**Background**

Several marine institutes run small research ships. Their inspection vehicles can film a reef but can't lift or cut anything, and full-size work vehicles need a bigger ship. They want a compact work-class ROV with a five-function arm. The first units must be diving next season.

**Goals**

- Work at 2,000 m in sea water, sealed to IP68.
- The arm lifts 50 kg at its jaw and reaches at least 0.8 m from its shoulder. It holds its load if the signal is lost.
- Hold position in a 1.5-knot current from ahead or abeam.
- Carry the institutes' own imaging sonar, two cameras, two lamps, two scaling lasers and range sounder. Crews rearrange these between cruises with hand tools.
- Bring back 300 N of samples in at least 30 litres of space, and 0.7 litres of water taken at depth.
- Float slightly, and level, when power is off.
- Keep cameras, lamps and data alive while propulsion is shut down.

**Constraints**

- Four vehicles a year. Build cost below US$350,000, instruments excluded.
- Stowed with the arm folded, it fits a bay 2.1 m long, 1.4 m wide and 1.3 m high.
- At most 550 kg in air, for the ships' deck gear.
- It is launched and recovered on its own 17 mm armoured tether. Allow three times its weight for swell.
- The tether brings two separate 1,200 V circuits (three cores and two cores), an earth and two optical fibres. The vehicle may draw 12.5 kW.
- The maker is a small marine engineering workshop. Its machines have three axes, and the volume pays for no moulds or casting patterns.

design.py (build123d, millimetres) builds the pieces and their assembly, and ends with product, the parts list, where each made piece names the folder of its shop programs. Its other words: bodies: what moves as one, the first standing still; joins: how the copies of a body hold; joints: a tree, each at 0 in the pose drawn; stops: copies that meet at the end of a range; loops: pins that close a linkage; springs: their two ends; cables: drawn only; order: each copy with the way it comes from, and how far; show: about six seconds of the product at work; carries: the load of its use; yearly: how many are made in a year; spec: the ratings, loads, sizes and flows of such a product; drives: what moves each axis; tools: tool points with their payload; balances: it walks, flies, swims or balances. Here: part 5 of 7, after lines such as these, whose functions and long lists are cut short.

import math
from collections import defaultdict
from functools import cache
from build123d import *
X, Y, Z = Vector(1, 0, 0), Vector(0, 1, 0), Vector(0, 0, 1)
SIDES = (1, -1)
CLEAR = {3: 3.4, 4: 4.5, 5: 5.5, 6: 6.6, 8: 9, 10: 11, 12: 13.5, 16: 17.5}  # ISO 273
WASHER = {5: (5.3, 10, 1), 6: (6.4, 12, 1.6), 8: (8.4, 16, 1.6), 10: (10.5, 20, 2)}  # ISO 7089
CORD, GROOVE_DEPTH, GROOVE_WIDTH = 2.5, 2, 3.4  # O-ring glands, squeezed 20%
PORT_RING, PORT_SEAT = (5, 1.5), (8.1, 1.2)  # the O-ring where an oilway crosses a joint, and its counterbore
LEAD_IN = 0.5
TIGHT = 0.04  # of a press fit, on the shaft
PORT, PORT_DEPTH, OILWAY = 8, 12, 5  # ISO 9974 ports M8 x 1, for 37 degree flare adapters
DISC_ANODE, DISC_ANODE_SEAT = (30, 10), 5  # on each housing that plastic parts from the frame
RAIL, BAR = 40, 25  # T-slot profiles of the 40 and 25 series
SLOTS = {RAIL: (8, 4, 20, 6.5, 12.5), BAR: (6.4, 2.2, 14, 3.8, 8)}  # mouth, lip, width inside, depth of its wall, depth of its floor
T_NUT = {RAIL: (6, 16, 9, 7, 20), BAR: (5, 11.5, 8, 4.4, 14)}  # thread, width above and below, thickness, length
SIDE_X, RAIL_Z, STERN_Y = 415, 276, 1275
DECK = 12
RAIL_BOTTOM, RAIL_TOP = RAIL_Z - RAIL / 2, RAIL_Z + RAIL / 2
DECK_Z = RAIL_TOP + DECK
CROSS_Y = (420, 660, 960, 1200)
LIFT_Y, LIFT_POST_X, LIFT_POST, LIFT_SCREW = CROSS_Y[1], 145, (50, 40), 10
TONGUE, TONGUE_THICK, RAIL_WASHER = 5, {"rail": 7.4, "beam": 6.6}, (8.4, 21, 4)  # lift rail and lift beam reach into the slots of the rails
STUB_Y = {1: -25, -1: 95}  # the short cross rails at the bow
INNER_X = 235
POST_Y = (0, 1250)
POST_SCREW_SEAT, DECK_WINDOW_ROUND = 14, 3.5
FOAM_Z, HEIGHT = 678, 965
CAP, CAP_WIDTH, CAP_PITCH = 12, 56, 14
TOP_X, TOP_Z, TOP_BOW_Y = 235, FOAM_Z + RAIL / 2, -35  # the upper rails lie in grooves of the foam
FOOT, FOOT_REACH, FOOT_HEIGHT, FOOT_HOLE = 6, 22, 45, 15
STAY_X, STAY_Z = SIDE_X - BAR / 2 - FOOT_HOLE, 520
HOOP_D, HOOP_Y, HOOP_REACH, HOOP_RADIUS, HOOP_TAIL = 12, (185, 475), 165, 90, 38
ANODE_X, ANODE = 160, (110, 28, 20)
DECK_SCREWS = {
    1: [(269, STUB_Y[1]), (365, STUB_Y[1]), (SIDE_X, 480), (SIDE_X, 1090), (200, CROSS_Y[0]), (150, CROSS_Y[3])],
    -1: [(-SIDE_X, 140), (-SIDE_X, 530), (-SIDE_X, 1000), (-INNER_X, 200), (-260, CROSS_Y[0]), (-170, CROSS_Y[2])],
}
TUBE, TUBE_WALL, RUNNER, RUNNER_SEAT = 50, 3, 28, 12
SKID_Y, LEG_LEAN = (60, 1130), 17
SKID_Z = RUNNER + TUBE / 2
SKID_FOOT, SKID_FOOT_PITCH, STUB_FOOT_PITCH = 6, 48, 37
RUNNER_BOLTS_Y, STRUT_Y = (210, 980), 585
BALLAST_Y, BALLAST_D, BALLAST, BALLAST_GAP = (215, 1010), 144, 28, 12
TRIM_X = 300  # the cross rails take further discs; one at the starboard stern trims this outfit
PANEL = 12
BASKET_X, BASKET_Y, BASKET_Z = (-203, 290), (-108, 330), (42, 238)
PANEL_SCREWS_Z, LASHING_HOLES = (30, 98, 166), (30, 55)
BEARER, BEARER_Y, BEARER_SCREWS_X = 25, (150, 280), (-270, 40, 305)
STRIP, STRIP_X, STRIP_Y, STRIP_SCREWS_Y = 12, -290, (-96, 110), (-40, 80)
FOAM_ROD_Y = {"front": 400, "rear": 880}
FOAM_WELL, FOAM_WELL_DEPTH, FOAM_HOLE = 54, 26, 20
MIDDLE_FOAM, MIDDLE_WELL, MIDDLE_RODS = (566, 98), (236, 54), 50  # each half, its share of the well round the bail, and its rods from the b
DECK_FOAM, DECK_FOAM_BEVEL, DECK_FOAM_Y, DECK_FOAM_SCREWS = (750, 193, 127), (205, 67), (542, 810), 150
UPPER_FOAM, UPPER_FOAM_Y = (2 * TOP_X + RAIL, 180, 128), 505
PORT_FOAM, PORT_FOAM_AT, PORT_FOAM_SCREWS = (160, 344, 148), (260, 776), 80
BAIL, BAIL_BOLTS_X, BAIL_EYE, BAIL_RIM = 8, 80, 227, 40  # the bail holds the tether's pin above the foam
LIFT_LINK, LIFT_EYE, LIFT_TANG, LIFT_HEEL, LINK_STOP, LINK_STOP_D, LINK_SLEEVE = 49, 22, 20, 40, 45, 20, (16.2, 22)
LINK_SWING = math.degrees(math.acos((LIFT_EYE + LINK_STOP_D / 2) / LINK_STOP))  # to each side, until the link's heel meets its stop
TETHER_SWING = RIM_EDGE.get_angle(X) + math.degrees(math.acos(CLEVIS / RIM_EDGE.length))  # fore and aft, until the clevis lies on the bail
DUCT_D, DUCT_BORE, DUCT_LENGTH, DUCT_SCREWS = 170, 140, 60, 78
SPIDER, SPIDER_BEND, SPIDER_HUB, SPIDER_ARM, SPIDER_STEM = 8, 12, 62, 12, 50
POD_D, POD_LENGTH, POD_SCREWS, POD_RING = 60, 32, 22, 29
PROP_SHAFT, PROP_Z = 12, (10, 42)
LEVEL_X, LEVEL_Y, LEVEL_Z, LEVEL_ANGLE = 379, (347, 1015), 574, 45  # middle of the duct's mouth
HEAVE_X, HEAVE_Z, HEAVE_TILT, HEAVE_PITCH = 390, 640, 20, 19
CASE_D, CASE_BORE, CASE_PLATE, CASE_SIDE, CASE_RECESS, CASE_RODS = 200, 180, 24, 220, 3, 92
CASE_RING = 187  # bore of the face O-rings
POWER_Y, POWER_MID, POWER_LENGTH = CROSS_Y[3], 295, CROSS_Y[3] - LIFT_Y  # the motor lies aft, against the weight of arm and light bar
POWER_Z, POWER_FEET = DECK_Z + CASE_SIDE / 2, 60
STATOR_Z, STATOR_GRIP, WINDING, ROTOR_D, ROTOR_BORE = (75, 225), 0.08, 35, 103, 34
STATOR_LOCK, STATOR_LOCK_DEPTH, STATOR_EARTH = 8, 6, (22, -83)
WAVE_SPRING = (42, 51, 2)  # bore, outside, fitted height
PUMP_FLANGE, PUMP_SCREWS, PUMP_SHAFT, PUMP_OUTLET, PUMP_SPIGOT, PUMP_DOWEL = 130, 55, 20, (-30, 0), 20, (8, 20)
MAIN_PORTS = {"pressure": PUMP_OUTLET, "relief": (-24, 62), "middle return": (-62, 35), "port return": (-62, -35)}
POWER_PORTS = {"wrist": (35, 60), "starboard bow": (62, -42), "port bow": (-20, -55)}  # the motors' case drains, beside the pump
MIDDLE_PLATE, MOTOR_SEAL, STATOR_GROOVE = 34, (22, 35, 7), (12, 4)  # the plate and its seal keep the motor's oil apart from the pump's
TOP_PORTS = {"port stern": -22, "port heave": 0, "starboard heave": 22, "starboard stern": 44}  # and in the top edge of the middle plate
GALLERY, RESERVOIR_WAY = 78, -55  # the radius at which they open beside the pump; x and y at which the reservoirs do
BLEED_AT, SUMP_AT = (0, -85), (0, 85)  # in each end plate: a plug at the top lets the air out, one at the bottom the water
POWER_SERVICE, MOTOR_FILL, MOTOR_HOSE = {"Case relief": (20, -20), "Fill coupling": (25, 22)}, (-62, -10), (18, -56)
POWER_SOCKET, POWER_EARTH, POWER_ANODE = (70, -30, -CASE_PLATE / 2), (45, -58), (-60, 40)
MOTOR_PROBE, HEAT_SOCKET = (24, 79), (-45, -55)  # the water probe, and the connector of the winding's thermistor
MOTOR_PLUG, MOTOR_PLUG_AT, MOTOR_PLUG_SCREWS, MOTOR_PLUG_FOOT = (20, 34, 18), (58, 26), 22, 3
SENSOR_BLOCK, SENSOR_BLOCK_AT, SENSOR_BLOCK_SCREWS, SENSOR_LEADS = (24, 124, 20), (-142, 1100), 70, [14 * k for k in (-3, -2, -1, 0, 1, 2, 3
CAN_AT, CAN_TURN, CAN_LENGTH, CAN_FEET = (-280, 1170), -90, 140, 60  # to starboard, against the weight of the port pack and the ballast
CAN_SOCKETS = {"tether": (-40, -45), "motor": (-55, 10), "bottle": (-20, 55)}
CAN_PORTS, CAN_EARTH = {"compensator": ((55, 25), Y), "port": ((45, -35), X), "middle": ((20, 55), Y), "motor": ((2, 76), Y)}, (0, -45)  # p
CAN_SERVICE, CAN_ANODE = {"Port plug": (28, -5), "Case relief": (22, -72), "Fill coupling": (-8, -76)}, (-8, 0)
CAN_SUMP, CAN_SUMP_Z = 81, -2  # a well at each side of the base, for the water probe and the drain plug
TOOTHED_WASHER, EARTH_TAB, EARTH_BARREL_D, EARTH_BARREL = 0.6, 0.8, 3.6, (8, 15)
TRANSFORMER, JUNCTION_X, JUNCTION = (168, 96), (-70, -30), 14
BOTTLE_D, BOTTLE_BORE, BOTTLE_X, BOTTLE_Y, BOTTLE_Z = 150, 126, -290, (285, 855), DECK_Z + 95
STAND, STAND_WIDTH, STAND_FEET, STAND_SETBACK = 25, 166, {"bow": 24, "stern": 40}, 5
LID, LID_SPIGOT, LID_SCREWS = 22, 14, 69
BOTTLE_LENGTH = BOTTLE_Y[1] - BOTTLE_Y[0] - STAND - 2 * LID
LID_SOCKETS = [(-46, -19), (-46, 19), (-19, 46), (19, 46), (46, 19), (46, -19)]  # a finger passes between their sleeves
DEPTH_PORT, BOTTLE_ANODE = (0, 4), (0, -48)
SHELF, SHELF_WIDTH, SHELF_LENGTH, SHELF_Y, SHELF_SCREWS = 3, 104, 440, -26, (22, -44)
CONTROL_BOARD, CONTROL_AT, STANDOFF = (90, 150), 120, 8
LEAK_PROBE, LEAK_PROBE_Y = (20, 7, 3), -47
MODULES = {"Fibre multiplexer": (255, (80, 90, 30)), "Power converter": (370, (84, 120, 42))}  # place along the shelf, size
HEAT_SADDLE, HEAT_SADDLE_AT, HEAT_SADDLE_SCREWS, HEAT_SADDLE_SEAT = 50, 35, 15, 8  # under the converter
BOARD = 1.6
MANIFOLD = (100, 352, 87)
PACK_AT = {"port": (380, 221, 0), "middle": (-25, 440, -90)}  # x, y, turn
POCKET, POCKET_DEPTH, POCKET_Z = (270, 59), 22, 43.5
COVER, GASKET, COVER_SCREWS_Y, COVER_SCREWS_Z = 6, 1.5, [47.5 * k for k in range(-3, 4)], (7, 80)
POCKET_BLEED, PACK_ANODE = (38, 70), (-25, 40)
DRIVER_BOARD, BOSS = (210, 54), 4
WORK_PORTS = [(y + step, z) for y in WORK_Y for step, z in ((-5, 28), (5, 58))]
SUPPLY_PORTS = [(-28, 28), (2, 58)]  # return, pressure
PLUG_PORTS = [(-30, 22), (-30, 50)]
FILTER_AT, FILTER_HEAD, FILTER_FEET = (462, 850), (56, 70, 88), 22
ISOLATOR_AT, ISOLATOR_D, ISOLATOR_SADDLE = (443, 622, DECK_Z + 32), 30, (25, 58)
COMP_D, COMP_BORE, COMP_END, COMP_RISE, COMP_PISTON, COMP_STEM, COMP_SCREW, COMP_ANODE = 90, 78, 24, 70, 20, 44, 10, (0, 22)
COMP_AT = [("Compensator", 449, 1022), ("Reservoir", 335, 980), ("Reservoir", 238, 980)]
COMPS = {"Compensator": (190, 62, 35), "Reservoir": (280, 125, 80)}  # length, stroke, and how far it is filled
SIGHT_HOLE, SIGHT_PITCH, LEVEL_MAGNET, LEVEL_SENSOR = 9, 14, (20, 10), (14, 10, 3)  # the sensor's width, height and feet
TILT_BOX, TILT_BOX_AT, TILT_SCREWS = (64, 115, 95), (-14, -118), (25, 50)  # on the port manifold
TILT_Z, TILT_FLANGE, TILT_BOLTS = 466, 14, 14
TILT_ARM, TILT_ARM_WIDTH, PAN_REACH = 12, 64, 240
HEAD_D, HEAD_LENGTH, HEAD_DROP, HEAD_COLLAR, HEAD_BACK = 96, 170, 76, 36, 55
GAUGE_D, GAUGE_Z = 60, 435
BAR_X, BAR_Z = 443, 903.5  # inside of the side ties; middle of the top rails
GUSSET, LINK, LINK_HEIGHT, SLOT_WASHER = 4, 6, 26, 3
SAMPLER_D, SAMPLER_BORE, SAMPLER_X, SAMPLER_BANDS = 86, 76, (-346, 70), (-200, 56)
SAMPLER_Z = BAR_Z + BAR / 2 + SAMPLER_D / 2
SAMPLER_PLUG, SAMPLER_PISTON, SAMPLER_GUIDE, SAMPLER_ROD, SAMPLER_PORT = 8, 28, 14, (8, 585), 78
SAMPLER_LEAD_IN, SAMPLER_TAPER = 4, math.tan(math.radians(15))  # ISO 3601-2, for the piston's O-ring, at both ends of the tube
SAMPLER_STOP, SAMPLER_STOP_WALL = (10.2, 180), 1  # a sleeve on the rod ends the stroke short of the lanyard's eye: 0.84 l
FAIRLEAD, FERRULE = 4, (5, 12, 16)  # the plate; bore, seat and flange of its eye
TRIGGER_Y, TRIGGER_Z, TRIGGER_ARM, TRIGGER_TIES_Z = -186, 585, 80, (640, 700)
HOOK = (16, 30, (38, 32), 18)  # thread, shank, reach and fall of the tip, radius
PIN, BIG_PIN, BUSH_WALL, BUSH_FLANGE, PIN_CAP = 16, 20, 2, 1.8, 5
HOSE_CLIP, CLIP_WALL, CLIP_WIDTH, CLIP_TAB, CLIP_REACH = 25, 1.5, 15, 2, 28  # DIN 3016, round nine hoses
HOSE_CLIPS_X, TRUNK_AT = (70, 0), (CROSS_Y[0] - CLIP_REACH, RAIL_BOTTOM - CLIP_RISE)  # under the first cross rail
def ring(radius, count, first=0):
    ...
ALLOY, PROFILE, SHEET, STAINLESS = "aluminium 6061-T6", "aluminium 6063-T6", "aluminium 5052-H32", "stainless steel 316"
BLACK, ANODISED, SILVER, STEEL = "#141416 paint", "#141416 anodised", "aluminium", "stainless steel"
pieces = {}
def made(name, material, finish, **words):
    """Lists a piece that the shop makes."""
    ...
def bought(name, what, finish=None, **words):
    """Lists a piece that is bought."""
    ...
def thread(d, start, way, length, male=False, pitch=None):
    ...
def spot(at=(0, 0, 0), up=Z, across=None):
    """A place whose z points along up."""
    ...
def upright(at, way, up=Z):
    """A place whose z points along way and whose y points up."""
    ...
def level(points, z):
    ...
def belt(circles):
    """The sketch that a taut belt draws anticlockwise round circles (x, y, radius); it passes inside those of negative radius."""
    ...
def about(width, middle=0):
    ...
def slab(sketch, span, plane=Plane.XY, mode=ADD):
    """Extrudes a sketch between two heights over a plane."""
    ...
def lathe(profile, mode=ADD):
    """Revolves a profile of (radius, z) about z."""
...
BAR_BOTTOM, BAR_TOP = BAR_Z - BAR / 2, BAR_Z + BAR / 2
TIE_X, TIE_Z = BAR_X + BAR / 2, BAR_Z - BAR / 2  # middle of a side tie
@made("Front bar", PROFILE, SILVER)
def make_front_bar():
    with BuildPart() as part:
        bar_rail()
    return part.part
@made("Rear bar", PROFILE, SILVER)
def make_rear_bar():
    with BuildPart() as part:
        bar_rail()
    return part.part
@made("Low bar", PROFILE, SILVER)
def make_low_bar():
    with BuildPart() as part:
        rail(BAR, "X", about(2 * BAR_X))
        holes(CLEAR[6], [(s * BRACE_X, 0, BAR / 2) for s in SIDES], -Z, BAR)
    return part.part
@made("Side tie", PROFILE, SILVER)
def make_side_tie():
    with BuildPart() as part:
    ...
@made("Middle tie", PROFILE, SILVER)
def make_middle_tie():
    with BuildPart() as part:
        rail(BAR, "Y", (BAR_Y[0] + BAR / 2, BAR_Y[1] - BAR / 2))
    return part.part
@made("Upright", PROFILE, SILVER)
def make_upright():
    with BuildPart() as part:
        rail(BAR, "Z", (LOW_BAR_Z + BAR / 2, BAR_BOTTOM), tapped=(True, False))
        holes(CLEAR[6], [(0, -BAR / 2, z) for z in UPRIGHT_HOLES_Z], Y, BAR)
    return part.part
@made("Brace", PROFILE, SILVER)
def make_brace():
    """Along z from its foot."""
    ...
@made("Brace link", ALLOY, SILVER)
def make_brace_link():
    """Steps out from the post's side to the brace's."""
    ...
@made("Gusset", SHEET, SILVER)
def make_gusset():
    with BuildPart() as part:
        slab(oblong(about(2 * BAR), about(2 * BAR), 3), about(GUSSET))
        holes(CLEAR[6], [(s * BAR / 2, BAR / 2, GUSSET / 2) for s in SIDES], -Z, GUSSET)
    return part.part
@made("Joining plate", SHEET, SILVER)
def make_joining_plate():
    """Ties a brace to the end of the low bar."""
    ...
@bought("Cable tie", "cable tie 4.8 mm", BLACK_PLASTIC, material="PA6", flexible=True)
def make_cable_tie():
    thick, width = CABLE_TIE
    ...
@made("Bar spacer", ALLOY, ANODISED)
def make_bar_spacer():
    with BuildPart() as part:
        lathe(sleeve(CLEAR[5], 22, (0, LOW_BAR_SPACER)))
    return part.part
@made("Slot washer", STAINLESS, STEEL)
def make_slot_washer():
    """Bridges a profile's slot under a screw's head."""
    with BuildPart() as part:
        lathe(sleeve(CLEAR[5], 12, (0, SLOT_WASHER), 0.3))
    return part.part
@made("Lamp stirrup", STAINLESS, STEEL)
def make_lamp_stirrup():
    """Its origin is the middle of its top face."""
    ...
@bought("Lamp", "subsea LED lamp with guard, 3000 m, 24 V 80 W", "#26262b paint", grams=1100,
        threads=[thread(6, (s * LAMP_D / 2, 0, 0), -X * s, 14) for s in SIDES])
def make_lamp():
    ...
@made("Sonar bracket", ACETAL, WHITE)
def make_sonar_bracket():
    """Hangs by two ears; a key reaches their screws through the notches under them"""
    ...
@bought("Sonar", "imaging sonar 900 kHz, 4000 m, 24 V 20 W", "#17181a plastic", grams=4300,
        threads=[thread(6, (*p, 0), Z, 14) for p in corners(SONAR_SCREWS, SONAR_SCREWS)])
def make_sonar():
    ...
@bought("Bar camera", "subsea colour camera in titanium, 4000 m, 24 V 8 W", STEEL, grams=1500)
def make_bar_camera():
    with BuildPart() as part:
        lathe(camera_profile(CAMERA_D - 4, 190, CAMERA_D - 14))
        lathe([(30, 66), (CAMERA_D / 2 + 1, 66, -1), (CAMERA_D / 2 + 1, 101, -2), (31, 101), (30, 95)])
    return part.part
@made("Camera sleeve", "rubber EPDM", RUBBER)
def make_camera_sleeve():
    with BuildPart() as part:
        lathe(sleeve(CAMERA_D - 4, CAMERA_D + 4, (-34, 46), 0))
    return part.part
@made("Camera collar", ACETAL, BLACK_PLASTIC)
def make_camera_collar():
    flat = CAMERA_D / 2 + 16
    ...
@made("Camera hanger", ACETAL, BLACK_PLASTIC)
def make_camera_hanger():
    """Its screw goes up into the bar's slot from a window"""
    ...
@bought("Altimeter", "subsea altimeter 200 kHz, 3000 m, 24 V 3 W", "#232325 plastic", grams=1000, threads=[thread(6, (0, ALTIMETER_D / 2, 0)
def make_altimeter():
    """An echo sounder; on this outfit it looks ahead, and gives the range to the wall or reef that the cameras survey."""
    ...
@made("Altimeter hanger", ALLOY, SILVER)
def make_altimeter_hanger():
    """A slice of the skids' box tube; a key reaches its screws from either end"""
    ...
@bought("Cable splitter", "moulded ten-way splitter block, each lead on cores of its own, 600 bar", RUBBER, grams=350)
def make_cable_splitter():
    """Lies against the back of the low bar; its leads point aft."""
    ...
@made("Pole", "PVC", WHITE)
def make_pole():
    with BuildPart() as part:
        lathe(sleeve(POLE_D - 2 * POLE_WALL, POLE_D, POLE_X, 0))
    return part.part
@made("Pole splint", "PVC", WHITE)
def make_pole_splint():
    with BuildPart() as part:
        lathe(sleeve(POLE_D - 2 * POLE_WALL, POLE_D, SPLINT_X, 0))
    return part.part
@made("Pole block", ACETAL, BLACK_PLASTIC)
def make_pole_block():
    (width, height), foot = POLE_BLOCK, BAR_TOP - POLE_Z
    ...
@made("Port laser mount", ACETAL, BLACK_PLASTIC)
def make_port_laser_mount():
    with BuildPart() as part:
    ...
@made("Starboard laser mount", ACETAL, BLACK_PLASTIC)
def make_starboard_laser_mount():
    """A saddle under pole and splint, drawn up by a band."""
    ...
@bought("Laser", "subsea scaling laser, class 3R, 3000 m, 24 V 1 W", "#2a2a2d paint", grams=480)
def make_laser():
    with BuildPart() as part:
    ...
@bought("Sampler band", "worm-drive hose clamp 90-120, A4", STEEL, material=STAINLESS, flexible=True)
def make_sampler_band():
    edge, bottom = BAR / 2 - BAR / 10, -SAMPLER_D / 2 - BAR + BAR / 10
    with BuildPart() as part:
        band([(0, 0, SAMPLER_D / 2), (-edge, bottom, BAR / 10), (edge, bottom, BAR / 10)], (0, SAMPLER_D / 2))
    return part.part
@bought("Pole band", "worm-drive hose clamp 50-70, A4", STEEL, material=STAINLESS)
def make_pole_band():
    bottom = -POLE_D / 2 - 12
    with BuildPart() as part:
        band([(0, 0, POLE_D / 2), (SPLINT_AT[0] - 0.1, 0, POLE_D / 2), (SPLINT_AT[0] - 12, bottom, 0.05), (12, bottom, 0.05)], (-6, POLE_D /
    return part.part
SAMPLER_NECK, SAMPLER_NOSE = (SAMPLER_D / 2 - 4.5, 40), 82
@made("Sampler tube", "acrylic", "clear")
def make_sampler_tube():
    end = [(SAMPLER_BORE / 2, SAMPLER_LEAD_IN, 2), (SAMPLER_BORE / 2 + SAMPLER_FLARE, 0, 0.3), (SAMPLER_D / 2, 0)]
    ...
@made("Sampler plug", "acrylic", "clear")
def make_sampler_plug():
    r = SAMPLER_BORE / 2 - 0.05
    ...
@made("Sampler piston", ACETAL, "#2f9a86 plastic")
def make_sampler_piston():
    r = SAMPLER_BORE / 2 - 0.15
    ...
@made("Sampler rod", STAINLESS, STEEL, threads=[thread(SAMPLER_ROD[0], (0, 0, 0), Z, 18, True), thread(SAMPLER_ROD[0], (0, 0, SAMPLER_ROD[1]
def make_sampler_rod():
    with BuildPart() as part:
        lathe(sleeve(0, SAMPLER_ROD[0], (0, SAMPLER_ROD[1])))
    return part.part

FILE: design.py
pieces["Sampler piston"]["threads"] = [thread(SAMPLER_ROD[0], (0, 0, SAMPLER_PISTON), -Z, 20)]


@made("Sampler stop", STAINLESS, STEEL)
def make_sampler_stop():
    with BuildPart() as part:
        lathe(sleeve(SAMPLER_STOP[0] - 2 * SAMPLER_STOP_WALL, SAMPLER_STOP[0], (0, SAMPLER_STOP[1]), 0))
    return part.part


@made("Fairlead", STAINLESS, STEEL)
def make_fairlead():
    rise = SAMPLER_Z - BAR_Z
    with BuildPart() as part:
        slab(belt([(0, 0, 11), (0, rise, 10)]), (0, FAIRLEAD))
        holes(CLEAR[6], [(0, 0, 0)], Z, FAIRLEAD)
        holes(FERRULE[1] - TIGHT, [(0, rise, 0)], Z, FAIRLEAD)
    return part.part


@bought("Ferrule", "polished stainless fairlead bush for 3 mm cord", STEEL, material=STAINLESS)
def make_ferrule():
    bore, seat, flange = (d / 2 for d in FERRULE)
    with BuildPart() as part:
        lathe([(bore, -6, 2.5), (flange, -6, 1.5), (flange, 0), (seat, 0), (seat, FAIRLEAD + 6, -LEAD_IN), (bore, FAIRLEAD + 6, 2.5)])
    return part.part


def sampler_guide_profile():
    """Its taper seats in the lead-in of the tube."""
    r, (neck, whipped) = SAMPLER_BORE / 2 - 0.05, SAMPLER_NECK
    return [(4.15, -SAMPLER_GUIDE), (r, -SAMPLER_GUIDE, -LEAD_IN), (r, -SAMPLER_LEAD_IN), (neck, (neck - r) / SAMPLER_TAPER - SAMPLER_LEAD_IN),
            (neck, whipped + 14), (24, SAMPLER_NOSE, 4), (4.15, SAMPLER_NOSE)]


@made("Sampler guide", "PVC", "#f59a23 plastic")
def make_sampler_guide():
    with BuildPart() as part:
        lathe(sampler_guide_profile())
        holes(8.5, level(ring(15, 3), SAMPLER_NOSE), -Z, SAMPLER_NOSE + SAMPLER_GUIDE)  # the sea leaves here
    return part.part


@bought("Whipping", "braided nylon cord 4 mm, wound on as a grip", "#d0509a plastic", material="PA6")
def make_whipping():
    r, length = SAMPLER_NECK
    with BuildPart() as part:
        lathe([(r, length), (r, 0), *[corner for z in range(0, length, 4) for corner in ((r + 2, z), (r + 4.5, z + 2, 1.5))], (r + 2, length)])
    return part.part


@bought("Sampler valve", "plastic stopcock M8", "#e4e2da plastic", material="PP", threads=[thread(PORT, (0, 0, 0), -Z, 5, True)])
def make_sampler_valve():
    with BuildPart() as part:
        lathe([(2, -5), (PORT / 2, -5), (PORT / 2, 0), (8, 0), (8, 6), (6, 6), (6, 22), (4, 24), (4, 34), (2, 34)])
        bosses(5, [(3, 0, 15)], X, 14)
    return part.part


@made("Trigger post", PROFILE, SILVER)
def make_trigger_post():
    with BuildPart() as part:
        rail(BAR, "Z", (TRIGGER_Z - BAR / 2, BAR_TOP), tapped=(True, False))
        holes(CLEAR[5], [(BAR / 2, 0, TIE_Z + s * BAR / 2) for s in SIDES], -X, BAR)
        holes(CLEAR[6], [(0, -BAR / 2, TRIGGER_Z + 30)], Y, BAR)
    return part.part


@made("Trigger arm", PROFILE, SILVER)
def make_trigger_arm():
    with BuildPart() as part:
        rail(BAR, "Y", (BAR / 2, BAR / 2 + TRIGGER_ARM))
    return part.part


@made("Trigger hook", STAINLESS, STEEL, threads=[thread(6, (0, 0, HOOK[0]), -Z, HOOK[0], True)])
def make_trigger_hook():
    """The sampler's lanyard is tied here until the arm pulls it."""
    screwed, shank, (out, down), radius = HOOK
    with BuildPart() as part:
        with BuildLine():
            FilletPolyline((0, 0, screwed), (0, 0, -shank), (0, -out, -shank - down), radius=radius)
        with BuildSketch(Plane.XY.offset(screwed)):
            Circle(3)
        sweep()
    return part.part


# ================================================================ assembly
STANDARDS = {"Cap": "ISO4762", "Button": "ISO7380", "Sunk": "ISO10642", "Set": "ISO4026", "Stud": "ROD"}
LENGTHS = (10, 12, 14, 16, 18, 20, 22, 25, 30, 35, 40, 50, 60, 70, 80)
HERE, OVER = Location(), Rot(0, 180, 0)
# Screws are A4-80. Those without a lock nut, and the threads of the rams, go in with threadlocker; the stator's screws with thread sealant.

places, bodies, rails = defaultdict(list), defaultdict(list, frame=[]), []
groups, joins, joints, loops, stops, springs, drives = [], [], [], [], [], [], []


def numbers(vector):
    return [round(v, 7) + 0 for v in vector]


class Bench:
    """Puts copies in their places, step by step. Places and directions are given in its own frame."""

    def __init__(self, frame=HERE, body="frame", steps=None):
        self.frame, self.body, self.steps = frame, body, [] if steps is None else steps

    def at(self, place=HERE, body=None):
        """The same work, seen from another place or for another body."""
        return Bench(self.frame * place, body or self.body, self.steps)

    def aside(self, place=HERE, body=None):
        """A bench for a group that is built first."""
        return Bench(self.frame * place, body or self.body)

    def point(self, at=(0, 0, 0)):
        return numbers((self.frame * Pos(*at)).position)

    def way(self, way):
        return numbers((self.frame * Pos(way)).position - self.frame.position)

    def copy(self, piece, place=HERE, body=None):
        places[piece].append(self.frame * place)
        name = f"{piece}-{len(places[piece])}"
        bodies[body or self.body].append(name)
        return name

    def step(self, names, way=Z, travel=40, **words):
        self.steps.append({"put": names, **({"from": self.way(way), "travel": travel} if self.steps and not words else words)})
        return names[0] if len(names) == 1 else names

    def put(self, piece, *spots, way=Z, travel=40, body=None, **words):
        return self.step([self.copy(piece, place, body) for place in spots or [HERE]], way, travel, **words)

    def fit(self, name, group, way=Z, travel=100):
        name = f"{name} {sum(g['group'].startswith(name) for g in groups) + 1}"
        groups.append({"group": name, "steps": [step for step in group.steps if step["put"]]})
        self.step(["@" + name], way, travel)

    def join(self, how, to, piece, *spots, **words):
        name = self.put(piece, *spots, **words)
        joins.extend([one, to, how] for one in ([name] if isinstance(name, str) else name))
        return name

    def screws(self, head, d, length, points, way, washers=False, **words):
        """Screws that go in along way, from the points that their heads or washers bear on."""
        if washers:
            self.put(f"Washer M{d}", *[spot(p, -way) for p in points], way=-way, travel=14, **words)
            points = [Vector(p) - way * WASHER[d][2] for p in points]
        piece = f"{head} screw M{d}x{length}".replace("Stud screw", "Stud")
        pieces[piece] = {"bought": f"{STANDARDS[head]} M{d}x{length}", "finish": STEEL, "material": STAINLESS}
        return self.put(piece, *[spot(p, -way) for p in points], way=-way, travel=length + 2, **words)

    def nuts(self, d, points, up, travel=30, **words):
        pieces[f"Lock nut M{d}"] = {"bought": f"ISO7040 M{d}", "finish": STEEL, "material": STAINLESS}
        return self.put(f"Lock nut M{d}", *[spot(p, up) for p in points], way=up, travel=travel, **words)

    def washers_and_nuts(self, d, points, up):
        self.put(f"Washer M{d}", *[spot(p, up) for p in points], way=up, travel=14)
        self.nuts(d, [Vector(p) + up * WASHER[d][2] for p in points], up, 14)

    def o_rings(self, bore, cord, points, way=Z, travel=30):
        pieces[f"O-ring {bore}x{cord}"] = {"bought": f"ORING {bore}x{cord}", "material": "rubber NBR"}
        return self.put(f"O-ring {bore}x{cord}", *[Pos(*p) for p in points], way=way, travel=travel)

    def o_ring(self, bore, z, way=Z, travel=30):
        return self.o_rings(bore, CORD, [(0, 0, z)], way, travel)

    def port_rings(self, points, face, into, way=Z):
        """O-rings in the counterbores that are sunk into a face, along z or against it."""
        self.o_rings(*PORT_RING, level(points, face + into * PORT_SEAT[1] / 2), way, 10)

    def fittings(self, piece, points, up, across=None):
        return self.put(piece, *[spot(p, up, across) for p in points], way=up, travel=26 if piece == "Water probe" else 14)

    def expander(self, d, into, at, way):
        self.join("press", into, f"Expander {d}", spot(at, -way), way=-way, travel=14)

    def seal(self, piece, z, way=Z, travel=30):
        return self.put(piece, Pos(0, 0, z), way=way, travel=travel)

    def anode(self, at, up):
        self.put("Disc anode", spot(at, up), way=up, travel=12)
        self.screws("Cap", 5, 12, [Vector(at) + up * DISC_ANODE_SEAT], -up)

    def bearing(self, number, z, way, travel, turning, turned=HERE):
        place = Pos(0, 0, z) * turned
        return self.step([self.copy(f"Bearing {number} inner", place, turning), self.copy(f"Bearing {number} outer", place)], way, travel)

    def rail(self, piece, place, size, open_end, length, **words):
        """A profile; its T-nuts slide in from the open end before anything closes it."""
        name = self.put(piece, place, **words)
        rails.append((size, Axis((self.frame * place).position, self.way(open_end)), []))
        self.step(rails[-1][2], open_end, length)
        return name

    def t_nuts(self, points, way):
        """T-nuts behind points that lie in the faces of profiles. Gives the size of the profile."""
        for point in points:
            at = Vector(self.point(point))
            size, axis, nuts = min(rails, key=lambda r: abs((at - r[1].position).cross(r[1].direction).length - r[0] / 2))
            nuts.append(Bench().copy(f"T-nut {size}", spot(at, self.way(-way), axis.direction)))
        return size

    def into_slots(self, points, way, thick, head="Button", washers=False, **words):
        """Screws through thick into T-nuts."""
        size = self.t_nuts(points, way)
        d = T_NUT[size][0]
        length = max(n for n in LENGTHS if n <= thick + (WASHER[d][2] if washers else 0) + SLOTS[size][4] - 1)
        return self.screws(head, d, length, [Vector(p) - way * thick for p in points], way, washers, **words)

    def through_bar(self, points, way):
        """Screws through one profile into the T-nuts of another."""
        self.put("Slot washer", *[spot(Vector(p) - way * BAR, -way) for p in points], way=-way, travel=10)
        self.into_slots(points, way, BAR + SLOT_WASHER)

    def pin(self, piece, at, length, way=Z, cap="Pin cap", thick=PIN_CAP, screw=(6, 16)):
        """A pin that a cap holds at each end."""
        name = self.put(piece, spot(at, way), way=way, travel=length + 5)
        for side in SIDES:
            self.cap(Vector(at) + way * side * length / 2, way * side, cap, thick, screw)
        return name

    def cap(self, at, up, cap="Pin cap", thick=PIN_CAP, screw=(6, 16)):
        self.put(cap, spot(at, up), way=up, travel=10)
        self.screws("Sunk", *screw, [Vector(at) + up * thick], -up)

    def joint(self, name, kind, on, moves, at, axis, span=None, **words):
        joints.append({"name": name, "type": kind, "on": on, "moves": moves, "at": self.point(at), "axis": self.way(axis),
                       **({"range": numbers(span)} if span else {}), **words})

    def loop(self, first, second, at, axis):
        loops.append({"between": [first, second], "at": self.point(at), "axis": self.way(axis)})


def drive(joint, by, rated, peak, speed, **words):
    drives.append({"joint": joint, "by": by, "rated": rated, "peak": peak, "speed": speed, **words})


def end_stops(joint, span, moving, ends):
    stops.extend({"joint": joint, "at": round(at, 7), "between": [moving, end]} for at, end in zip(span, ends))


# ---------------------------------------------------------------- lower frame and decks


def lift_joint(main, side, x, z):
    """A heavy washer spreads the screw's load over both lips of the slot."""
    face = Vector(side * (x + RAIL / 2), LIFT_Y, z)
    main.put("Rail washer", spot(face, X * side), way=X * side, travel=14)
    main.screws("Cap", 8, 65, [face + X * side * RAIL_WASHER[2]], -X * side)


def side_screws(main, side):
    main.screws("Button", 8, 60, [(side * (SIDE_X + RAIL / 2), y, RAIL_Z) for y in (*CROSS_Y, STUB_Y[side]) if y != LIFT_Y], -X * side)
    lift_joint(main, side, SIDE_X, RAIL_Z)


def build_frame(main):
    length = STERN_Y + 100
    main.rail("Port rail", Pos(SIDE_X, 0, RAIL_Z), RAIL, Y, length)
    for y in CROSS_Y:
        if y == LIFT_Y:
            main.put("Lift rail", Pos(0, y, RAIL_Z), way=-X)
        else:
            main.rail("Cross rail", Pos(0, y, RAIL_Z), RAIL, -X, 2 * SIDE_X, way=-X)
    main.rail("Stub rail", Pos(0, STUB_Y[1], RAIL_Z), RAIL, -X, 200, way=-X)
    side_screws(main, 1)
    main.rail("Inner rail", Pos(-INNER_X, 0, RAIL_Z), RAIL, -Y, 300, way=-Y)
    main.screws("Button", 8, 60, [(-INNER_X, CROSS_Y[0] + RAIL / 2, RAIL_Z)], -Y)
    main.put("Stub rail", Pos(0, STUB_Y[-1], RAIL_Z) * Rot(0, 0, 180), way=-Y)
    main.screws("Button", 8, 60, [(-INNER_X, STUB_Y[-1] - RAIL / 2, RAIL_Z)], Y)
    main.rail("Starboard rail", Pos(-SIDE_X, 0, RAIL_Z), RAIL, Y, length, way=-X)
    side_screws(main, -1)
    main.put("Hose clip", *[upright((x, *TRUNK_AT), X, -Z) * OVER for x in HOSE_CLIPS_X], way=-Z)
    main.into_slots([(x, CROSS_Y[0], RAIL_BOTTOM) for x in HOSE_CLIPS_X], Z, CLIP_TAB)
    hoop = main.aside(Pos(-SIDE_X, 0, RAIL_Z))
    hoop.put("Hoop")
    hoop.nuts(HOOP_D, [(-RAIL / 2, y, 0) for y in HOOP_Y], -X)
    hoop.steps[-1].update({"from": [1, 0, 0], "travel": 70})
    main.fit("hoop", hoop, -X, 60)
    main.nuts(HOOP_D, [(RAIL / 2 - SIDE_X, y, RAIL_Z) for y in HOOP_Y], X)
    for side, name in zip(SIDES, ("Port deck", "Starboard deck")):
        faces = [(side * ANODE_X, y, RAIL_BOTTOM) for y in CROSS_Y if y != LIFT_Y]
        main.put("Anode", *[spot(p, -Z, X) for p in faces], way=-Z)
        main.into_slots(faces, Z, 10, "Cap")
        main.put(name, Pos(0, 0, RAIL_TOP))
        main.into_slots(level(DECK_SCREWS[side], RAIL_TOP), -Z, DECK, washers=True)


def from_below(main, size, length, points):
    main.screws("Cap", size, length, level(points, RAIL_TOP), Z, washers=True)


def build_posts(main):
    seat = RAIL_BOTTOM + POST_SCREW_SEAT
    for side in SIDES:
        for y in POST_Y:
            main.rail("Post", Pos(side * SIDE_X, y, RAIL_TOP), BAR, Z, FOAM_Z - DECK_Z)
            main.screws("Cap", 6, 45, level(post_bores(side * SIDE_X, y), seat), Z)
        main.put("Lift post", Pos(side * LIFT_POST_X, LIFT_Y, RAIL_TOP))
        main.screws("Cap", LIFT_SCREW, 65, level(post_bores(side * LIFT_POST_X, LIFT_Y, X), RAIL_BOTTOM), Z)
        foot = main.at(spot((side * (SIDE_X - BAR / 2), 0, DECK_Z), Z, -X * side))
        post_foot(foot, Z)
        if side > 0:
            foot.screws("Cap", 5, 16, [(FOOT_HOLE, 0, FOOT)], -Z)
    x = -STAY_X  # a stay steadies the post beside the arm
    main.screws("Stud", 5, 230, [(x, 0, DECK_Z + 220)], -Z)
    main.nuts(5, [(x, 0, DECK_Z + FOOT)], Z, 220)
    post_foot(main.at(spot((BAR / 2 - SIDE_X, 0, STAY_Z), -Z, X)), -Z)
    main.nuts(5, [(x, 0, STAY_Z)], Z)


def post_foot(foot, way):
    foot.put("Post foot", way=way, travel=20)
    foot.into_slots([(0, s * BAR / 2, FOOT_HEIGHT - 12) for s in SIDES], -X, FOOT, washers=True)


def build_top(main):
    for side in SIDES:
        for y, name in zip(POST_Y, ("Bow cap", "Stern cap")):
            main.put(name, Pos(0, y, FOAM_Z - CAP / 2) * (HERE if side > 0 else OVER))
            main.screws("Sunk", 6, 30, level(post_bores(side * SIDE_X, y), FOAM_Z), -Z)
    beam = main.aside(Pos(0, LIFT_Y, TOP_Z))
    beam.put("Lift beam")
    front, back = about(RAIL + 2 * BAIL)
    beam.put("Lift bail", upright((0, -RAIL / 2, 0), -Y), way=-Y)
    beam.put("Lift bail", upright((0, back, 0), -Y), way=Y)
    beam.put("Link stop", spot((0, 0, BAIL_EYE - LINK_STOP), Y), way=X, travel=80)
    link = beam.aside(Pos(0, 0, BAIL_EYE))
    link.put("Lift link", body="lift link")
    link.put("Link sleeve", spot(up=Y), way=Y, travel=RAIL + 5)
    beam.fit("lift link", link, Z, 80)
    for d, length, points in ((10, 70, BAIL_BOLTS), (16, 80, [(0, BAIL_EYE)])):
        beam.screws("Cap", d, length, [(x, front, z) for x, z in points], Y)
        beam.nuts(d, [(x, back, z) for x, z in points], Y)
    main.fit("lift beam", beam, Z, 40)
    main.screws("Cap", LIFT_SCREW, 65, [(x, LIFT_Y, TOP_Z + RAIL / 2) for x, _ in LIFT_SCREWS], -Z)
    for side in SIDES:
        main.rail("Top rail", Pos(side * TOP_X, 0, TOP_Z), RAIL, Y, STERN_Y + 100, way=X * side)
        lift_joint(main, side, TOP_X, TOP_Z)
        main.into_slots([(side * TOP_X, y + s * CAP_PITCH, FOAM_Z) for y in POST_Y for s in SIDES], Z, CAP)


def build_foam(main):
    floor, studs = HEIGHT - FOAM_WELL_DEPTH, [(s * TOP_X, UPPER_FOAM_Y) for s in SIDES]
    main.put("Upper foam", Pos(0, UPPER_FOAM_Y, FOAM_Z) * OVER, way=-Z)
    main.t_nuts(level(studs, FOAM_Z), Z)
    main.screws("Stud", 6, 180, level(studs, FOAM_Z + RAIL - 1), -Z)
    main.washers_and_nuts(6, level(studs, FOAM_Z - UPPER_FOAM[2]), -Z)
    blocks = [(f"{end.title()} foam", Pos(0, 0, FOAM_Z), y, 2 * RAIL) for end, y in FOAM_ROD_Y.items()]
    blocks += [("Middle foam", Pos(0, LIFT_Y, FOAM_Z) * Rot(0, 0, 90 - 90 * s), LIFT_Y + s * MIDDLE_RODS, HEIGHT - FOAM_Z) for s in SIDES]
    for piece, place, y, travel in blocks:
        rods = [(s * TOP_X, y) for s in SIDES]
        main.put(piece, place, travel=travel)
        main.put("Foam washer", *[Pos(*p, floor) for p in rods])
        main.screws("Stud", 8, 290, level(rods, floor + 17), -Z)
        main.nuts(8, level(rods, floor + 4), Z)
        main.nuts(8, level(rods, FOAM_Z), -Z, path=[[0, 0, -30], [0, (STERN_Y + 100 if y > UPPER_FOAM_Y else TOP_BOW_Y - 100) - y, 0]])
    for y in DECK_FOAM_Y:
        main.put("Deck foam", Pos(0, y, RAIL_TOP), way=-Z, travel=70)
        main.screws("Cap", 6, 140, [(s * DECK_FOAM_SCREWS, y, RAIL_TOP - DECK_FOAM[2]) for s in SIDES], Z, washers=True)


LINK_AT = Pos(0, LIFT_Y, TOP_Z + BAIL_EYE)
TETHER = LINK_AT * Pos(0, 0, LIFT_LINK) * Rot(-TETHER_SWING, 0, 0)


def build_tether(main):
    """On deck it lies aft, on the bail. Steel meets steel at each end of both swings, clear of the foam."""
    tether, link = main.at(TETHER, "tether"), main.at(LINK_AT, "lift link")
    end = tether.put("Tether termination", travel=60)
    tether.join("glue", end, "Bend restrictor")
    tether.screws("Cap", 16, 65, [(RAIL / 2, 0, 0)], -X)
    tether.nuts(16, [(-RAIL / 2, 0, 0)], -X)
    link.joint("lift link", "hinge", "frame", "lift link", (0, 0, 0), Y, about(2 * LINK_SWING), holds_by="load")
    end_stops("lift link", about(2 * LINK_SWING), "Lift link-1", ["Link stop-1"] * 2)
    tether.joint("tether", "hinge", "lift link", "tether", (0, 0, 0), X, (0, 2 * TETHER_SWING), slack=True, holds_by="load")
    end_stops("tether", (0, 2 * TETHER_SWING), end, ("Lift bail-2", "Lift bail-1"))


# ---------------------------------------------------------------- skids, ballast, basket


def hang_ballast(main, at, discs, screw):
    stack = main.at(Pos(*at, RAIL_BOTTOM - BALLAST_GAP))
    stack.put("Ballast spacer", way=-Z)
    for k in range(1, discs + 1):
        stack.put("Ballast disc", Pos(0, 0, -k * BALLAST), way=-Z)
    stack.screws("Cap", 10, screw, [(0, 0, -discs * BALLAST)], Z, washers=True)


def build_skids(main):
    for y in BALLAST_Y:
        hang_ballast(main, (SIDE_X, y), 2, 100)
    for side in SIDES:
        skid, kinds = main.aside(Pos(side * SIDE_X, 0, 0)), ("long" if side > 0 else "short", "long")
        tube = skid.put("Skid tube", Pos(0, 0, SKID_Z))
        for mouths, way in SKID_BOLTS:
            skid.join("weld", tube, "Skid sleeve", *[Pos(0, 0, SKID_Z) * spot(p, way) for p in mouths], way=way, travel=TUBE + 5)
        for end, kind in enumerate(kinds):
            leg = skid.join("weld", tube, "Skid leg" if kind == "long" else "Short leg",
                            Pos(0, SKID_ENDS[end], SKID_Z) * Rot(0, 0, 180 * end) * Rot(LEG_LEAN, 0, 0))
            skid.join("weld", leg, "Skid foot" if kind == "long" else "Short foot", Pos(0, leg_top_y(end, kind), LEG_TOPS[kind]))
        skid.put("Runner", way=-Z)
        skid.screws("Cap", 8, 80, [(0, y, RUNNER_SEAT) for y in RUNNER_BOLTS_Y], Z, washers=True)
        skid.nuts(8, [(0, y, RUNNER + TUBE) for y in RUNNER_BOLTS_Y], Z)
        skid.put("Skid strut", Pos(0, STRUT_Y, 0))
        skid.screws("Cap", 8, 90, [(0, STRUT_Y, RUNNER_SEAT)], Z, washers=True)
        main.fit("skid", skid, -Z, RAIL_BOTTOM)
        main.screws("Button", 8, 60, [(side * SIDE_X, STRUT_Y, RAIL_TOP)], -Z)
        main.into_slots([(side * SIDE_X, leg_top_y(end, kind) + s * SKID_FOOT_PITCH, RAIL_BOTTOM) for end, kind in enumerate(kinds) if kind == "long"
                         for s in SIDES], Z, SKID_FOOT, "Cap")
    main.screws("Cap", 6, 20, level(STUB_FOOT_SCREWS, LEG_TOPS["short"]), Z)


def build_basket(main):
    basket = main.aside(Pos(0, 0, BASKET_Z[0]))
    basket.put("Basket floor")
    basket.put("Basket bearer", *[Pos(0, y, BEARER / 2) for y in BEARER_Y])
    basket.screws("Button", 6, 30, [(x, y, -PANEL) for x in BEARER_SCREWS_X[::2] for y in BEARER_Y], Z, washers=True)
    basket.put("Basket side", *[upright((x, 0, 0), X) for x in BASKET_SIDES_X])
    basket.screws("Button", 5, 25, [(x, y, -PANEL) for x in BASKET_SIDES_X for y in FLOOR_SCREWS_Y], Z)
    for y, way in zip(BASKET_Y, (Y, -Y)):
        basket.put("Basket end", upright((0, y + way.Y * PANEL / 2, 0), -Y), way=-way)
        basket.screws("Button", 5, 25, [(x, y, z) for x in BASKET_SIDES_X for z in PANEL_SCREWS_Z], way)
    basket.put("Basket strip", Pos(STRIP_X, 0, 0))
    basket.screws("Button", 5, 18, [(STRIP_X, y, 8) for y in STRIP_SCREWS_Y], -Z)
    main.fit("basket", basket, -Z, BASKET_Z[1] + 10)
    for side in SIDES:
        main.screws("Button", 8, 70, [(side * (SIDE_X + TUBE / 2), y, BASKET_Z[0] + BEARER / 2) for y in BEARER_Y], -X * side)


# ---------------------------------------------------------------- thrusters
THRUSTERS = {}
for side, name in zip(SIDES, ("port", "starboard")):
    for y, aft, end in zip(LEVEL_Y, SIDES, ("bow", "stern")):
        THRUSTERS[f"{name} {end}"] = upright((side * LEVEL_X, y, LEVEL_Z), radial(90 * aft - side * aft * LEVEL_ANGLE))
    THRUSTERS[f"{name} heave"] = spot((side * HEAVE_X, LIFT_Y, HEAVE_Z), Vector(side * lean(HEAVE_TILT).Y, 0, -lean(HEAVE_TILT).Z), -Y * side)


def build_thruster(main, name):
    mount, side, rotor = main.at(THRUSTERS[name]), 1 if "port" in name else -1, f"{name} propeller"
    if "heave" in name:
        main.put("Heave spider", THRUSTERS[name], way=X * side, travel=20)
        main.into_slots([(side * (TOP_X + RAIL / 2), LIFT_Y + s * HEAVE_PITCH, TOP_Z) for s in SIDES], -X * side, SPIDER)
    else:
        mount.put("Level spider", way=-Y, travel=20)
        feet = [mount.point((x, LEVEL_RISE, z)) for x, z in LEVEL_HOLES]
        main.into_slots([p for p in feet if abs(p[0] - side * TOP_X) < 1], Z, SPIDER)
    unit = mount.aside()
    motor, shaft = unit.step([unit.copy("Thruster motor"), unit.copy("Thruster shaft", body=rotor)])
    inner, outer = unit.bearing("6001", POD_Z[0], Z, 100, rotor)
    unit.join("snap", shaft, "Thruster circlip", Pos(0, 0, CIRCLIP_Z), travel=100, body=rotor)
    unit.o_ring(POD_RING, POD_Z[0] + GROOVE_DEPTH / 2, travel=100)
    pod = unit.put("Thruster pod", travel=100)
    unit.join("press", pod, "Thruster seal", Pos(0, 0, POD_Z[1] - 7), travel=75)
    joins.extend([[inner, shaft, "press"], [outer, pod, "press"]])
    mount.fit("thruster drive", unit, -Z, 65)
    mount.screws("Cap", 5, 50, level(ring(POD_SCREWS, 3, 90), 0), -Z)
    mount.put("Propeller", body=rotor, travel=48)
    mount.at(body=rotor).nuts(8, [(0, 0, PROP_Z[1])], Z, 15)
    mount.put("Black duct" if "stern" in name else "Blue duct", travel=58)
    mount.screws("Button", 5, 20, level(ring(DUCT_SCREWS, 3, 90), -SPIDER), Z)
    mount.joint(name, "hinge", "frame", rotor, (0, 0, 0), Z)
    drive(name, [motor, shaft], 7, 8.8, 2400 * 6)


# ---------------------------------------------------------------- power unit, can, bottle
POWER = spot((0, POWER_Y, POWER_Z), -Y, -X)
CAN = Pos(*CAN_AT, DECK_Z + CASE_PLATE / 2) * Rot(0, 0, CAN_TURN)
CAN_LID = CAN_LENGTH + 2 * CASE_FACE
CAN_PLUGS = dict(zip(CAN_SOCKETS, ("Tether connector", "Power connector", "Connector")))
BOTTLE = upright((BOTTLE_X, BOTTLE_Y[1] - LID, BOTTLE_Z), -Y)
FACE_RING, MIDDLE_RING = CASE_FACE - GROOVE_DEPTH / 2, MIDDLE_FACE - GROOVE_DEPTH / 2
MIDDLE_FITTINGS = {name: ("Hose elbow", spot((x, -CASE_SIDE / 2, POWER_MID), -Y, Z if "heave" in name else -Z)) for name, x in TOP_PORTS.items()}
MIDDLE_FITTINGS["inner reservoir"] = "Main elbow", spot((RESERVOIR_WAY, -CASE_SIDE / 2, POWER_MID), -Y, -X)
MIDDLE_FITTINGS["outer reservoir"] = "Main adapter", spot((-CASE_SIDE / 2, RESERVOIR_WAY, POWER_MID), -X)


def tie_rods(case, lid, length):
    """They are screwed into one plate, and bond it to the other by toothed washers."""
    case.screws("Stud", 8, length, level(CASE_ROD_AT, length - CASE_PLATE / 2 + 1), -Z)
    case.put("Toothed washer M8", *[Pos(*p, lid + CASE_PLATE / 2) for p in CASE_ROD_AT], travel=20)
    case.nuts(8, level(CASE_ROD_AT, lid + CASE_PLATE / 2 + TOOTHED_WASHER), Z)


def earth_point(plate, screw, sockets, up):
    """Each earth wire has its lug; the washer under them bites through the anodising."""
    at = Vector(screw) + up * CASE_FACE
    plate.put("Toothed washer", spot(at, up), way=up, travel=10)
    for k, socket in enumerate(sockets):
        plate.put("Earth lug", spot(at + up * (TOOTHED_WASHER + k * EARTH_TAB), up, Vector(socket) - Vector(screw)), way=up, travel=10)
    plate.screws("Cap", 5, 10, [at + up * (TOOTHED_WASHER + len(sockets) * EARTH_TAB)], -up)


def motor_end(case):
    """The plate is fitted out on the bench, and is the lid of the terminal space: while it stands a hand's width off the tube,
    the stator's leads are plugged in and its earth is screwed on, and they lie down in one turn as it closes."""
    end, face = case.aside(), -CASE_PLATE / 2
    end.put("Motor end plate")
    end.fittings("Motor connector", [POWER_SOCKET], -Z, -Y)
    end.fittings("Hose elbow", [(*MOTOR_HOSE, face)], -Z, -Y)
    for piece, points in (("Connector", [HEAT_SOCKET]), ("Water probe", [MOTOR_PROBE]), ("Port plug", [BLEED_AT, SUMP_AT]), ("Fill coupling", [MOTOR_FILL])):
        end.fittings(piece, level(points, face), -Z)
    end.anode((*POWER_ANODE, face), -Z)
    end.put("Motor plug", Pos(*MOTOR_PLUG_AT, CASE_FACE))
    end.screws("Cap", 4, 10, level(MOTOR_PLUG_FEET, CASE_FACE + MOTOR_PLUG_FOOT), -Z)
    earth_point(end, POWER_EARTH, [POWER_SOCKET[:2], STATOR_EARTH], Z)
    end.o_ring(CASE_RING, FACE_RING)
    return end

def build_power_unit(main):
    case = main.aside(POWER)
    middle = case.put("Middle plate", Pos(0, 0, POWER_MID))
    rotor = case.aside(body="pump")
    shaft = rotor.put("Motor shaft")
    core = rotor.join("press", shaft, "Rotor", way=-Z, travel=STATOR_Z[1] + 10)
    rings = [rotor.at(body="frame").bearing("6205", z, way, 60, "pump") for z, way in zip(MOTOR_BEARINGS_Z, (-Z, Z))]
    case.fit("rotor", rotor, -Z, 70)
    case.join("press", middle, "Motor seal", Pos(0, 0, PUMP_Z - MOTOR_SEAL[2]))
    case.o_ring(CASE_RING, POWER_MID - MIDDLE_RING, -Z, PUMP_Z)
    stator = case.aside()
    tube = stator.put("Motor tube", Pos(0, 0, CASE_FACE))
    winding = stator.join("press", tube, "Stator", way=-Z, travel=STATOR_Z[1] + WINDING)
    for angle in STATOR_LOCKS:
        stator.screws("Set", STATOR_LOCK, 16, [radial(angle) * (CASE_BORE / 2 - STATOR_LOCK_DEPTH + 16) + Z * sum(STATOR_Z) / 2], -radial(angle))
    case.fit("stator", stator, -Z, PUMP_Z)
    case.put("Wave spring", Pos(0, 0, MOTOR_BEARINGS_Z[0] - WAVE_SPRING[2]), way=-Z)
    case.fit("motor end", motor_end(case), -Z)
    joins.extend([*([inner, shaft, "press"] for inner, _ in rings), [rings[1][1], middle, "press"]])
    for piece, at in zip(("Pump dowel", "Pump diamond pin"), PUMP_DOWELS):
        case.join("press", middle, piece, Pos(*at, PUMP_Z - PUMP_DOWEL[1] / 2))
    case.put("Coupling", body="pump")
    case.step([case.copy("Pump"), case.copy("Pump shaft", body="pump")], Z, 60)
    case.screws("Cap", 8, 25, level(ring(PUMP_SCREWS, 4, 45), PUMP_Z + 12), -Z)
    case.put("Outlet back-up ring", Pos(*PUMP_OUTLET, OUTLET_GROOVE_Z[0]), travel=30)
    case.o_rings(PUMP_SPIGOT - 2 * GROOVE_DEPTH, CORD, [(*PUMP_OUTLET, OUTLET_GROOVE_Z[1] - GROOVE_WIDTH / 2)])
    length = POWER_LENGTH - POWER_MID
    case.o_ring(CASE_RING, POWER_MID + MIDDLE_RING, travel=length)
    case.put("Pump tube", Pos(0, 0, PUMP_Z), travel=length)
    case.o_ring(CASE_RING, POWER_LENGTH - FACE_RING)
    case.put("Pump end plate", Pos(0, 0, POWER_LENGTH))
    tie_rods(case, POWER_LENGTH, 575)
    for piece, mouths in (("Main adapter", MAIN_PORTS), ("Hose adapter", POWER_PORTS)):
        case.fittings(piece, level(mouths.values(), POWER_LENGTH + CASE_PLATE / 2), Z)
    for piece, at in POWER_SERVICE.items():
        case.fittings(piece, [(*at, POWER_LENGTH + CASE_PLATE / 2)], Z)
    case.fittings("Port plug", level([BLEED_AT, SUMP_AT], POWER_LENGTH + CASE_PLATE / 2), Z)
    for piece, place in MIDDLE_FITTINGS.values():
        case.at(place).put(piece, travel=14)
    case.put("Oil sensor", spot((CASE_SIDE / 2, 0, POWER_MID), X), way=X, travel=26)
    main.fit("power unit", case, Z, 40)
    main.screws("Cap", 8, 65, [(s * POWER_FEET, y, RAIL_BOTTOM) for s in SIDES for y in (POWER_Y, LIFT_Y)], Z)
    main.put("Sensor block", Pos(*SENSOR_BLOCK_AT, DECK_Z))
    main.screws("Button", 5, 25, level(SENSOR_BLOCK_FEET, DECK_Z + SENSOR_BLOCK[2] / 4), -Z)
    main.nuts(5, level(SENSOR_BLOCK_FEET, RAIL_TOP), -Z)
    case.joint("pump", "hinge", "frame", "pump", (0, 0, STATOR_Z[0]), Z)
    drive("pump", [winding, core], 30, 60, 3450 * 6)


def build_can(main):
    """The connectors go into the lid first. Their tails are long enough to be joined while it stands on edge beside the can."""
    can = main.aside(CAN)
    can.put("Can base")
    for piece, side in zip(("Water probe", "Port plug"), SIDES):
        can.fittings(piece, [(side * CASE_SIDE / 2, 0, CAN_SUMP_Z)], X * side, Y)
    can.put("Transformer", Pos(0, 0, CASE_FACE))
    can.screws("Cap", 10, 110, [(0, 0, CASE_FACE + TRANSFORMER[1])], -Z, washers=True)
    can.o_ring(CASE_RING, FACE_RING, travel=CAN_LENGTH)
    can.put("Can tube", Pos(0, 0, CASE_FACE), travel=CAN_LENGTH)
    can.o_ring(CASE_RING, CAN_LID - FACE_RING)
    lid = can.aside(Pos(0, 0, CAN_LID))
    lid.put("Can lid")
    for piece, at in zip(CAN_PLUGS.values(), CAN_SOCKETS.values()):
        lid.fittings(piece, [(*at, CASE_PLATE / 2)], Z)
    earth_point(lid, CAN_EARTH, CAN_SOCKETS.values(), -Z)
    can.fit("can lid", lid, Z, 40)
    tie_rods(can, CAN_LID, 195)
    for piece, at in CAN_SERVICE.items():
        can.fittings(piece, [(*at, CAN_LID + CASE_PLATE / 2)], Z)
    can.anode((*CAN_ANODE, CAN_LID + CASE_PLATE / 2), Z)
    for at, way in CAN_PORTS.values():
        can.fittings("Hose elbow", [(*at, CAN_LID + CASE_PLATE / 2)], Z, way)
    main.fit("can", can, Y, 240)
    from_below(main, 8, 25, CAN_SCREWS)
    hang_ballast(main, (-TRIM_X, CROSS_Y[3]), 1, 70)


def build_bottle(main):
    chassis, seal = main.aside(BOTTLE), BOTTLE_BORE - 2 * GROOVE_DEPTH
    chassis.put("Stern lid")
    chassis.o_ring(seal, 7)
    chassis.fittings("Connector", level(LID_SOCKETS, -LID), -Z)
    chassis.fittings("Depth sensor", [(*DEPTH_PORT, -LID)], -Z)
    chassis.anode((*BOTTLE_ANODE, -LID), -Z)
    chassis.join("glue", chassis.put("Shelf"), "Leak probe", Pos(0, LEAK_PROBE_Y, LID_SPIGOT + SHELF))
    chassis.screws("Button", 5, 14, [(s * SHELF_SCREWS[0], SHELF_SCREWS[1], LID_SPIGOT + SHELF) for s in SIDES], -Z)
    chassis.put("Board spacer", *[spot((x, SHELF_Y, z), Y) for x, z in CONTROL_POSTS], way=Y)
    chassis.put("Control board", spot((0, SHELF_Y + STANDOFF, CONTROL_AT), Y, X), way=Y)
    chassis.screws("Cap", 3, 14, [(x, SHELF_Y + STANDOFF + BOARD, z) for x, z in CONTROL_POSTS], -Y)
    for name, (z, _) in MODULES.items():
        chassis.put(name, spot((0, SHELF_Y, z), Y, X), way=Y)
    chassis.screws("Button", 4, 10, [(x, SHELF_Y - SHELF, z) for x, z in MODULE_SCREWS["Fibre multiplexer"]], Y)
    chassis.put("Heat saddle", *[Pos(0, 0, MODULES["Power converter"][0] + s * HEAT_SADDLE_AT) for s in SIDES], way=-Y)
    chassis.screws("Cap", 4, 16, [(x, SHELF_Y - SHELF - HEAT_SADDLE_SEAT, z) for x, z in MODULE_SCREWS["Power converter"]], Y)
    chassis.put("Bottle tube", travel=BOTTLE_LENGTH)
    chassis.screws("Cap", 5, 35, level(LID_SCREW_AT, -LID), Z)
    lid = chassis.aside(Pos(0, 0, BOTTLE_LENGTH) * OVER)
    lid.put("Bow lid")
    lid.o_ring(seal, 7)
    lid.fittings("Vent plug", [(0, 0, -LID)], -Z)
    chassis.fit("bow lid", lid, Z, 30)
    chassis.put("Stern stand", Pos(0, 0, STAND_SETBACK), way=-Z, travel=100)
    stand = chassis.at(Pos(0, 0, BOTTLE_LENGTH + LID))
    stand.put("Bow stand", travel=60)
    stand.screws("Cap", 5, 50, level(LID_SCREW_AT, STAND - 6), -Z)
    main.fit("bottle", chassis, Z, 240)
    from_below(main, 8, 30, STAND_SCREWS)


# ---------------------------------------------------------------- valve packs, filter, compensators, camera head
TILT = Pos(TILT_AXIS)
BOW_GAUGE = TILT * upright((TILT_BOX[0] / 2 + 2, -TILT_BOX[1] / 2, GAUGE_Z - TILT_Z), -Y)
PAN = TILT * Pos(-PAN_REACH, 0, TILT_ARM / 2)
HEAD = TILT * upright((-PAN_REACH, 0, -HEAD_DROP), -Y)
COMPENSATORS = [upright((x, y, DECK_Z + COMP_RISE), Y) for _, x, y in COMP_AT]
COMP_ELBOWS = {"Compensator": "Hose elbow", "Reservoir": "Main elbow"}


def build_pack(main, name):
    pack, (side, end), top = main.aside(pack_place(name)), PACK_HALF, MANIFOLD[2]
    pack.put("Manifold")
    pack.fittings("Connector", [(PACK_SOCKET[0], end, PACK_SOCKET[1])], Y)
    pack.put("Valve bank", Pos(0, 0, top))
    pack.screws("Cap", 6, 20, level(VALVE_BOLTS, top + 10), -Z)
    pack.put("Valve board", upright((POCKET_FLOOR + BOSS, 0, POCKET_Z), X), way=X)
    pack.screws("Cap", 3, 8, [(POCKET_FLOOR + BOSS + BOARD, y, z) for y, z in BOARD_BOSSES], -X)
    pack.put("Manifold gasket", upright((side, 0, 0), X), way=X)
    pack.put("Manifold cover", upright((side + GASKET, 0, 0), X), way=X)
    pack.screws("Button", 5, 18, [(side + GASKET + COVER, y, z) for y, z in COVER_SCREW_AT], -X)
    mouths, used = [(-side, y, z) for y, z in WORK_PORTS], 14 if name == "port" else 12
    slowed = 4 if name == "port" else 0  # both lines of tilt and pan: with the spool wide open they turn at 30 degrees a second
    if slowed:
        pack.fittings("Restrictor", mouths[:slowed], -X)
    pack.fittings("Hose adapter", mouths[slowed:used], -X)
    if mouths[used:]:
        pack.fittings("Port plug", mouths[used:], -X)
    pack.fittings("Main adapter", [(x, end, z) for x, z in SUPPLY_PORTS], Y)
    pack.fittings("Hose adapter", [(POCKET_PORT[0], end, POCKET_PORT[1])], Y)
    pack.fittings("Port plug", [(x, -end, z) for x, z in PLUG_PORTS], -Y)
    pack.fittings("Port plug", [(POCKET_BLEED[0], end, POCKET_BLEED[1])], Y)
    pack.anode((*PACK_ANODE, top), Z)
    main.fit("valve pack", pack, Z, 200)
    from_below(main, 8, 25, pack_feet(name))


def build_hydraulics(main):
    for name in PACK_AT:
        build_pack(main, name)
    main.put("Port foam", Pos(*PORT_FOAM_AT, DECK_Z))
    main.screws("Stud", 6, 170, level(PORT_FOAM_FEET, RAIL_TOP + 170), -Z)
    main.washers_and_nuts(6, level(PORT_FOAM_FEET, DECK_Z + PORT_FOAM[2]), Z)
    main.put("Filter", Pos(*FILTER_AT, DECK_Z))
    from_below(main, 6, 22, FILTER_SCREWS)
    main.put("Stern gauge", Pos(*FILTER_AT, DECK_Z) * upright((-25, 0, 154 + GAUGE_D / 2), X), travel=14)
    valve = main.aside()
    saddle = valve.put("Valve saddle", upright(ISOLATOR_AT, -Y))
    valve.join("clamp", saddle, "Isolation valve", spot(ISOLATOR_AT, Y), way=-Y, travel=70)
    main.fit("isolation valve", valve)
    main.into_slots([(SIDE_X, ISOLATOR_AT[1], RAIL_TOP)], -Z, ISOLATOR_SADDLE[1] + DECK, "Cap")
    for k, (place, (kind, *_)) in enumerate(zip(COMPENSATORS, COMP_AT), 1):
        build_compensator(main, place, kind, f"compensator {k}")


def build_compensator(main, place, kind, name):
    (length, stroke, fill), (foot, top) = COMPS[kind], comp_spring_z(kind)
    unit, seal, span = main.aside(place), COMP_BORE - 2 * GROOVE_DEPTH, (-fill, stroke - fill)
    unit.put(f"{kind} tube")
    plunger = unit.aside(Pos(0, 0, COMP_END + fill), name)
    piston = plunger.put(f"{kind} piston")
    plunger.put("Level magnet", Pos(0, 0, 1), way=-Z)
    plunger.screws("Sunk", 4, 20, [(0, 0, 1)], Z)
    plunger.o_ring(seal, COMP_PISTON / 2, -Z)
    unit.fit("compensator piston", plunger, -Z, length)
    end = unit.aside()
    oil_end = end.put(f"{kind} end")
    end.o_ring(seal, COMP_END - 5)
    end.fittings(COMP_ELBOWS[kind], [(0, 0, 0)], -Z, Y)
    unit.fit("compensator end", end, -Z, 30)
    spring = unit.put(f"{kind} spring", Pos(0, 0, top) * OVER, travel=length)
    sea_end = unit.put("Compensator end", Pos(0, 0, length) * OVER)
    unit.put(f"{kind} sensor", Rot(0, 0, 30), way=radial(30))
    for angle, under, screw in ((30, LEVEL_SENSOR[2], 22), (150, 0, 20)):
        unit.screws("Button", 6, screw, [radial(angle) * (COMP_D / 2 + under) + Z * z for z in COMP_SCREWS_Z[kind]], -radial(angle))
    unit.anode((*COMP_ANODE, length), Z)
    saddles = main.at(place)
    saddles.put("Compensator saddle", *[Pos(0, 0, z) for z in COMP_SCREWS_Z[kind]], way=Y)
    main.fit("compensator", unit)
    saddles.screws("Cap", 6, 55, [(0, -COMP_RISE - DECK, z) for z in COMP_SCREWS_Z[kind]], Y, washers=True)
    unit.joint(name, "slide", "frame", name, (0, 0, foot), Z, span, holds_by="load")
    end_stops(name, span, piston, (oil_end, sea_end))
    springs.append({"copy": spring, "from": ["frame", unit.point((0, 0, top))], "to": [name, unit.point((0, 0, foot))]})
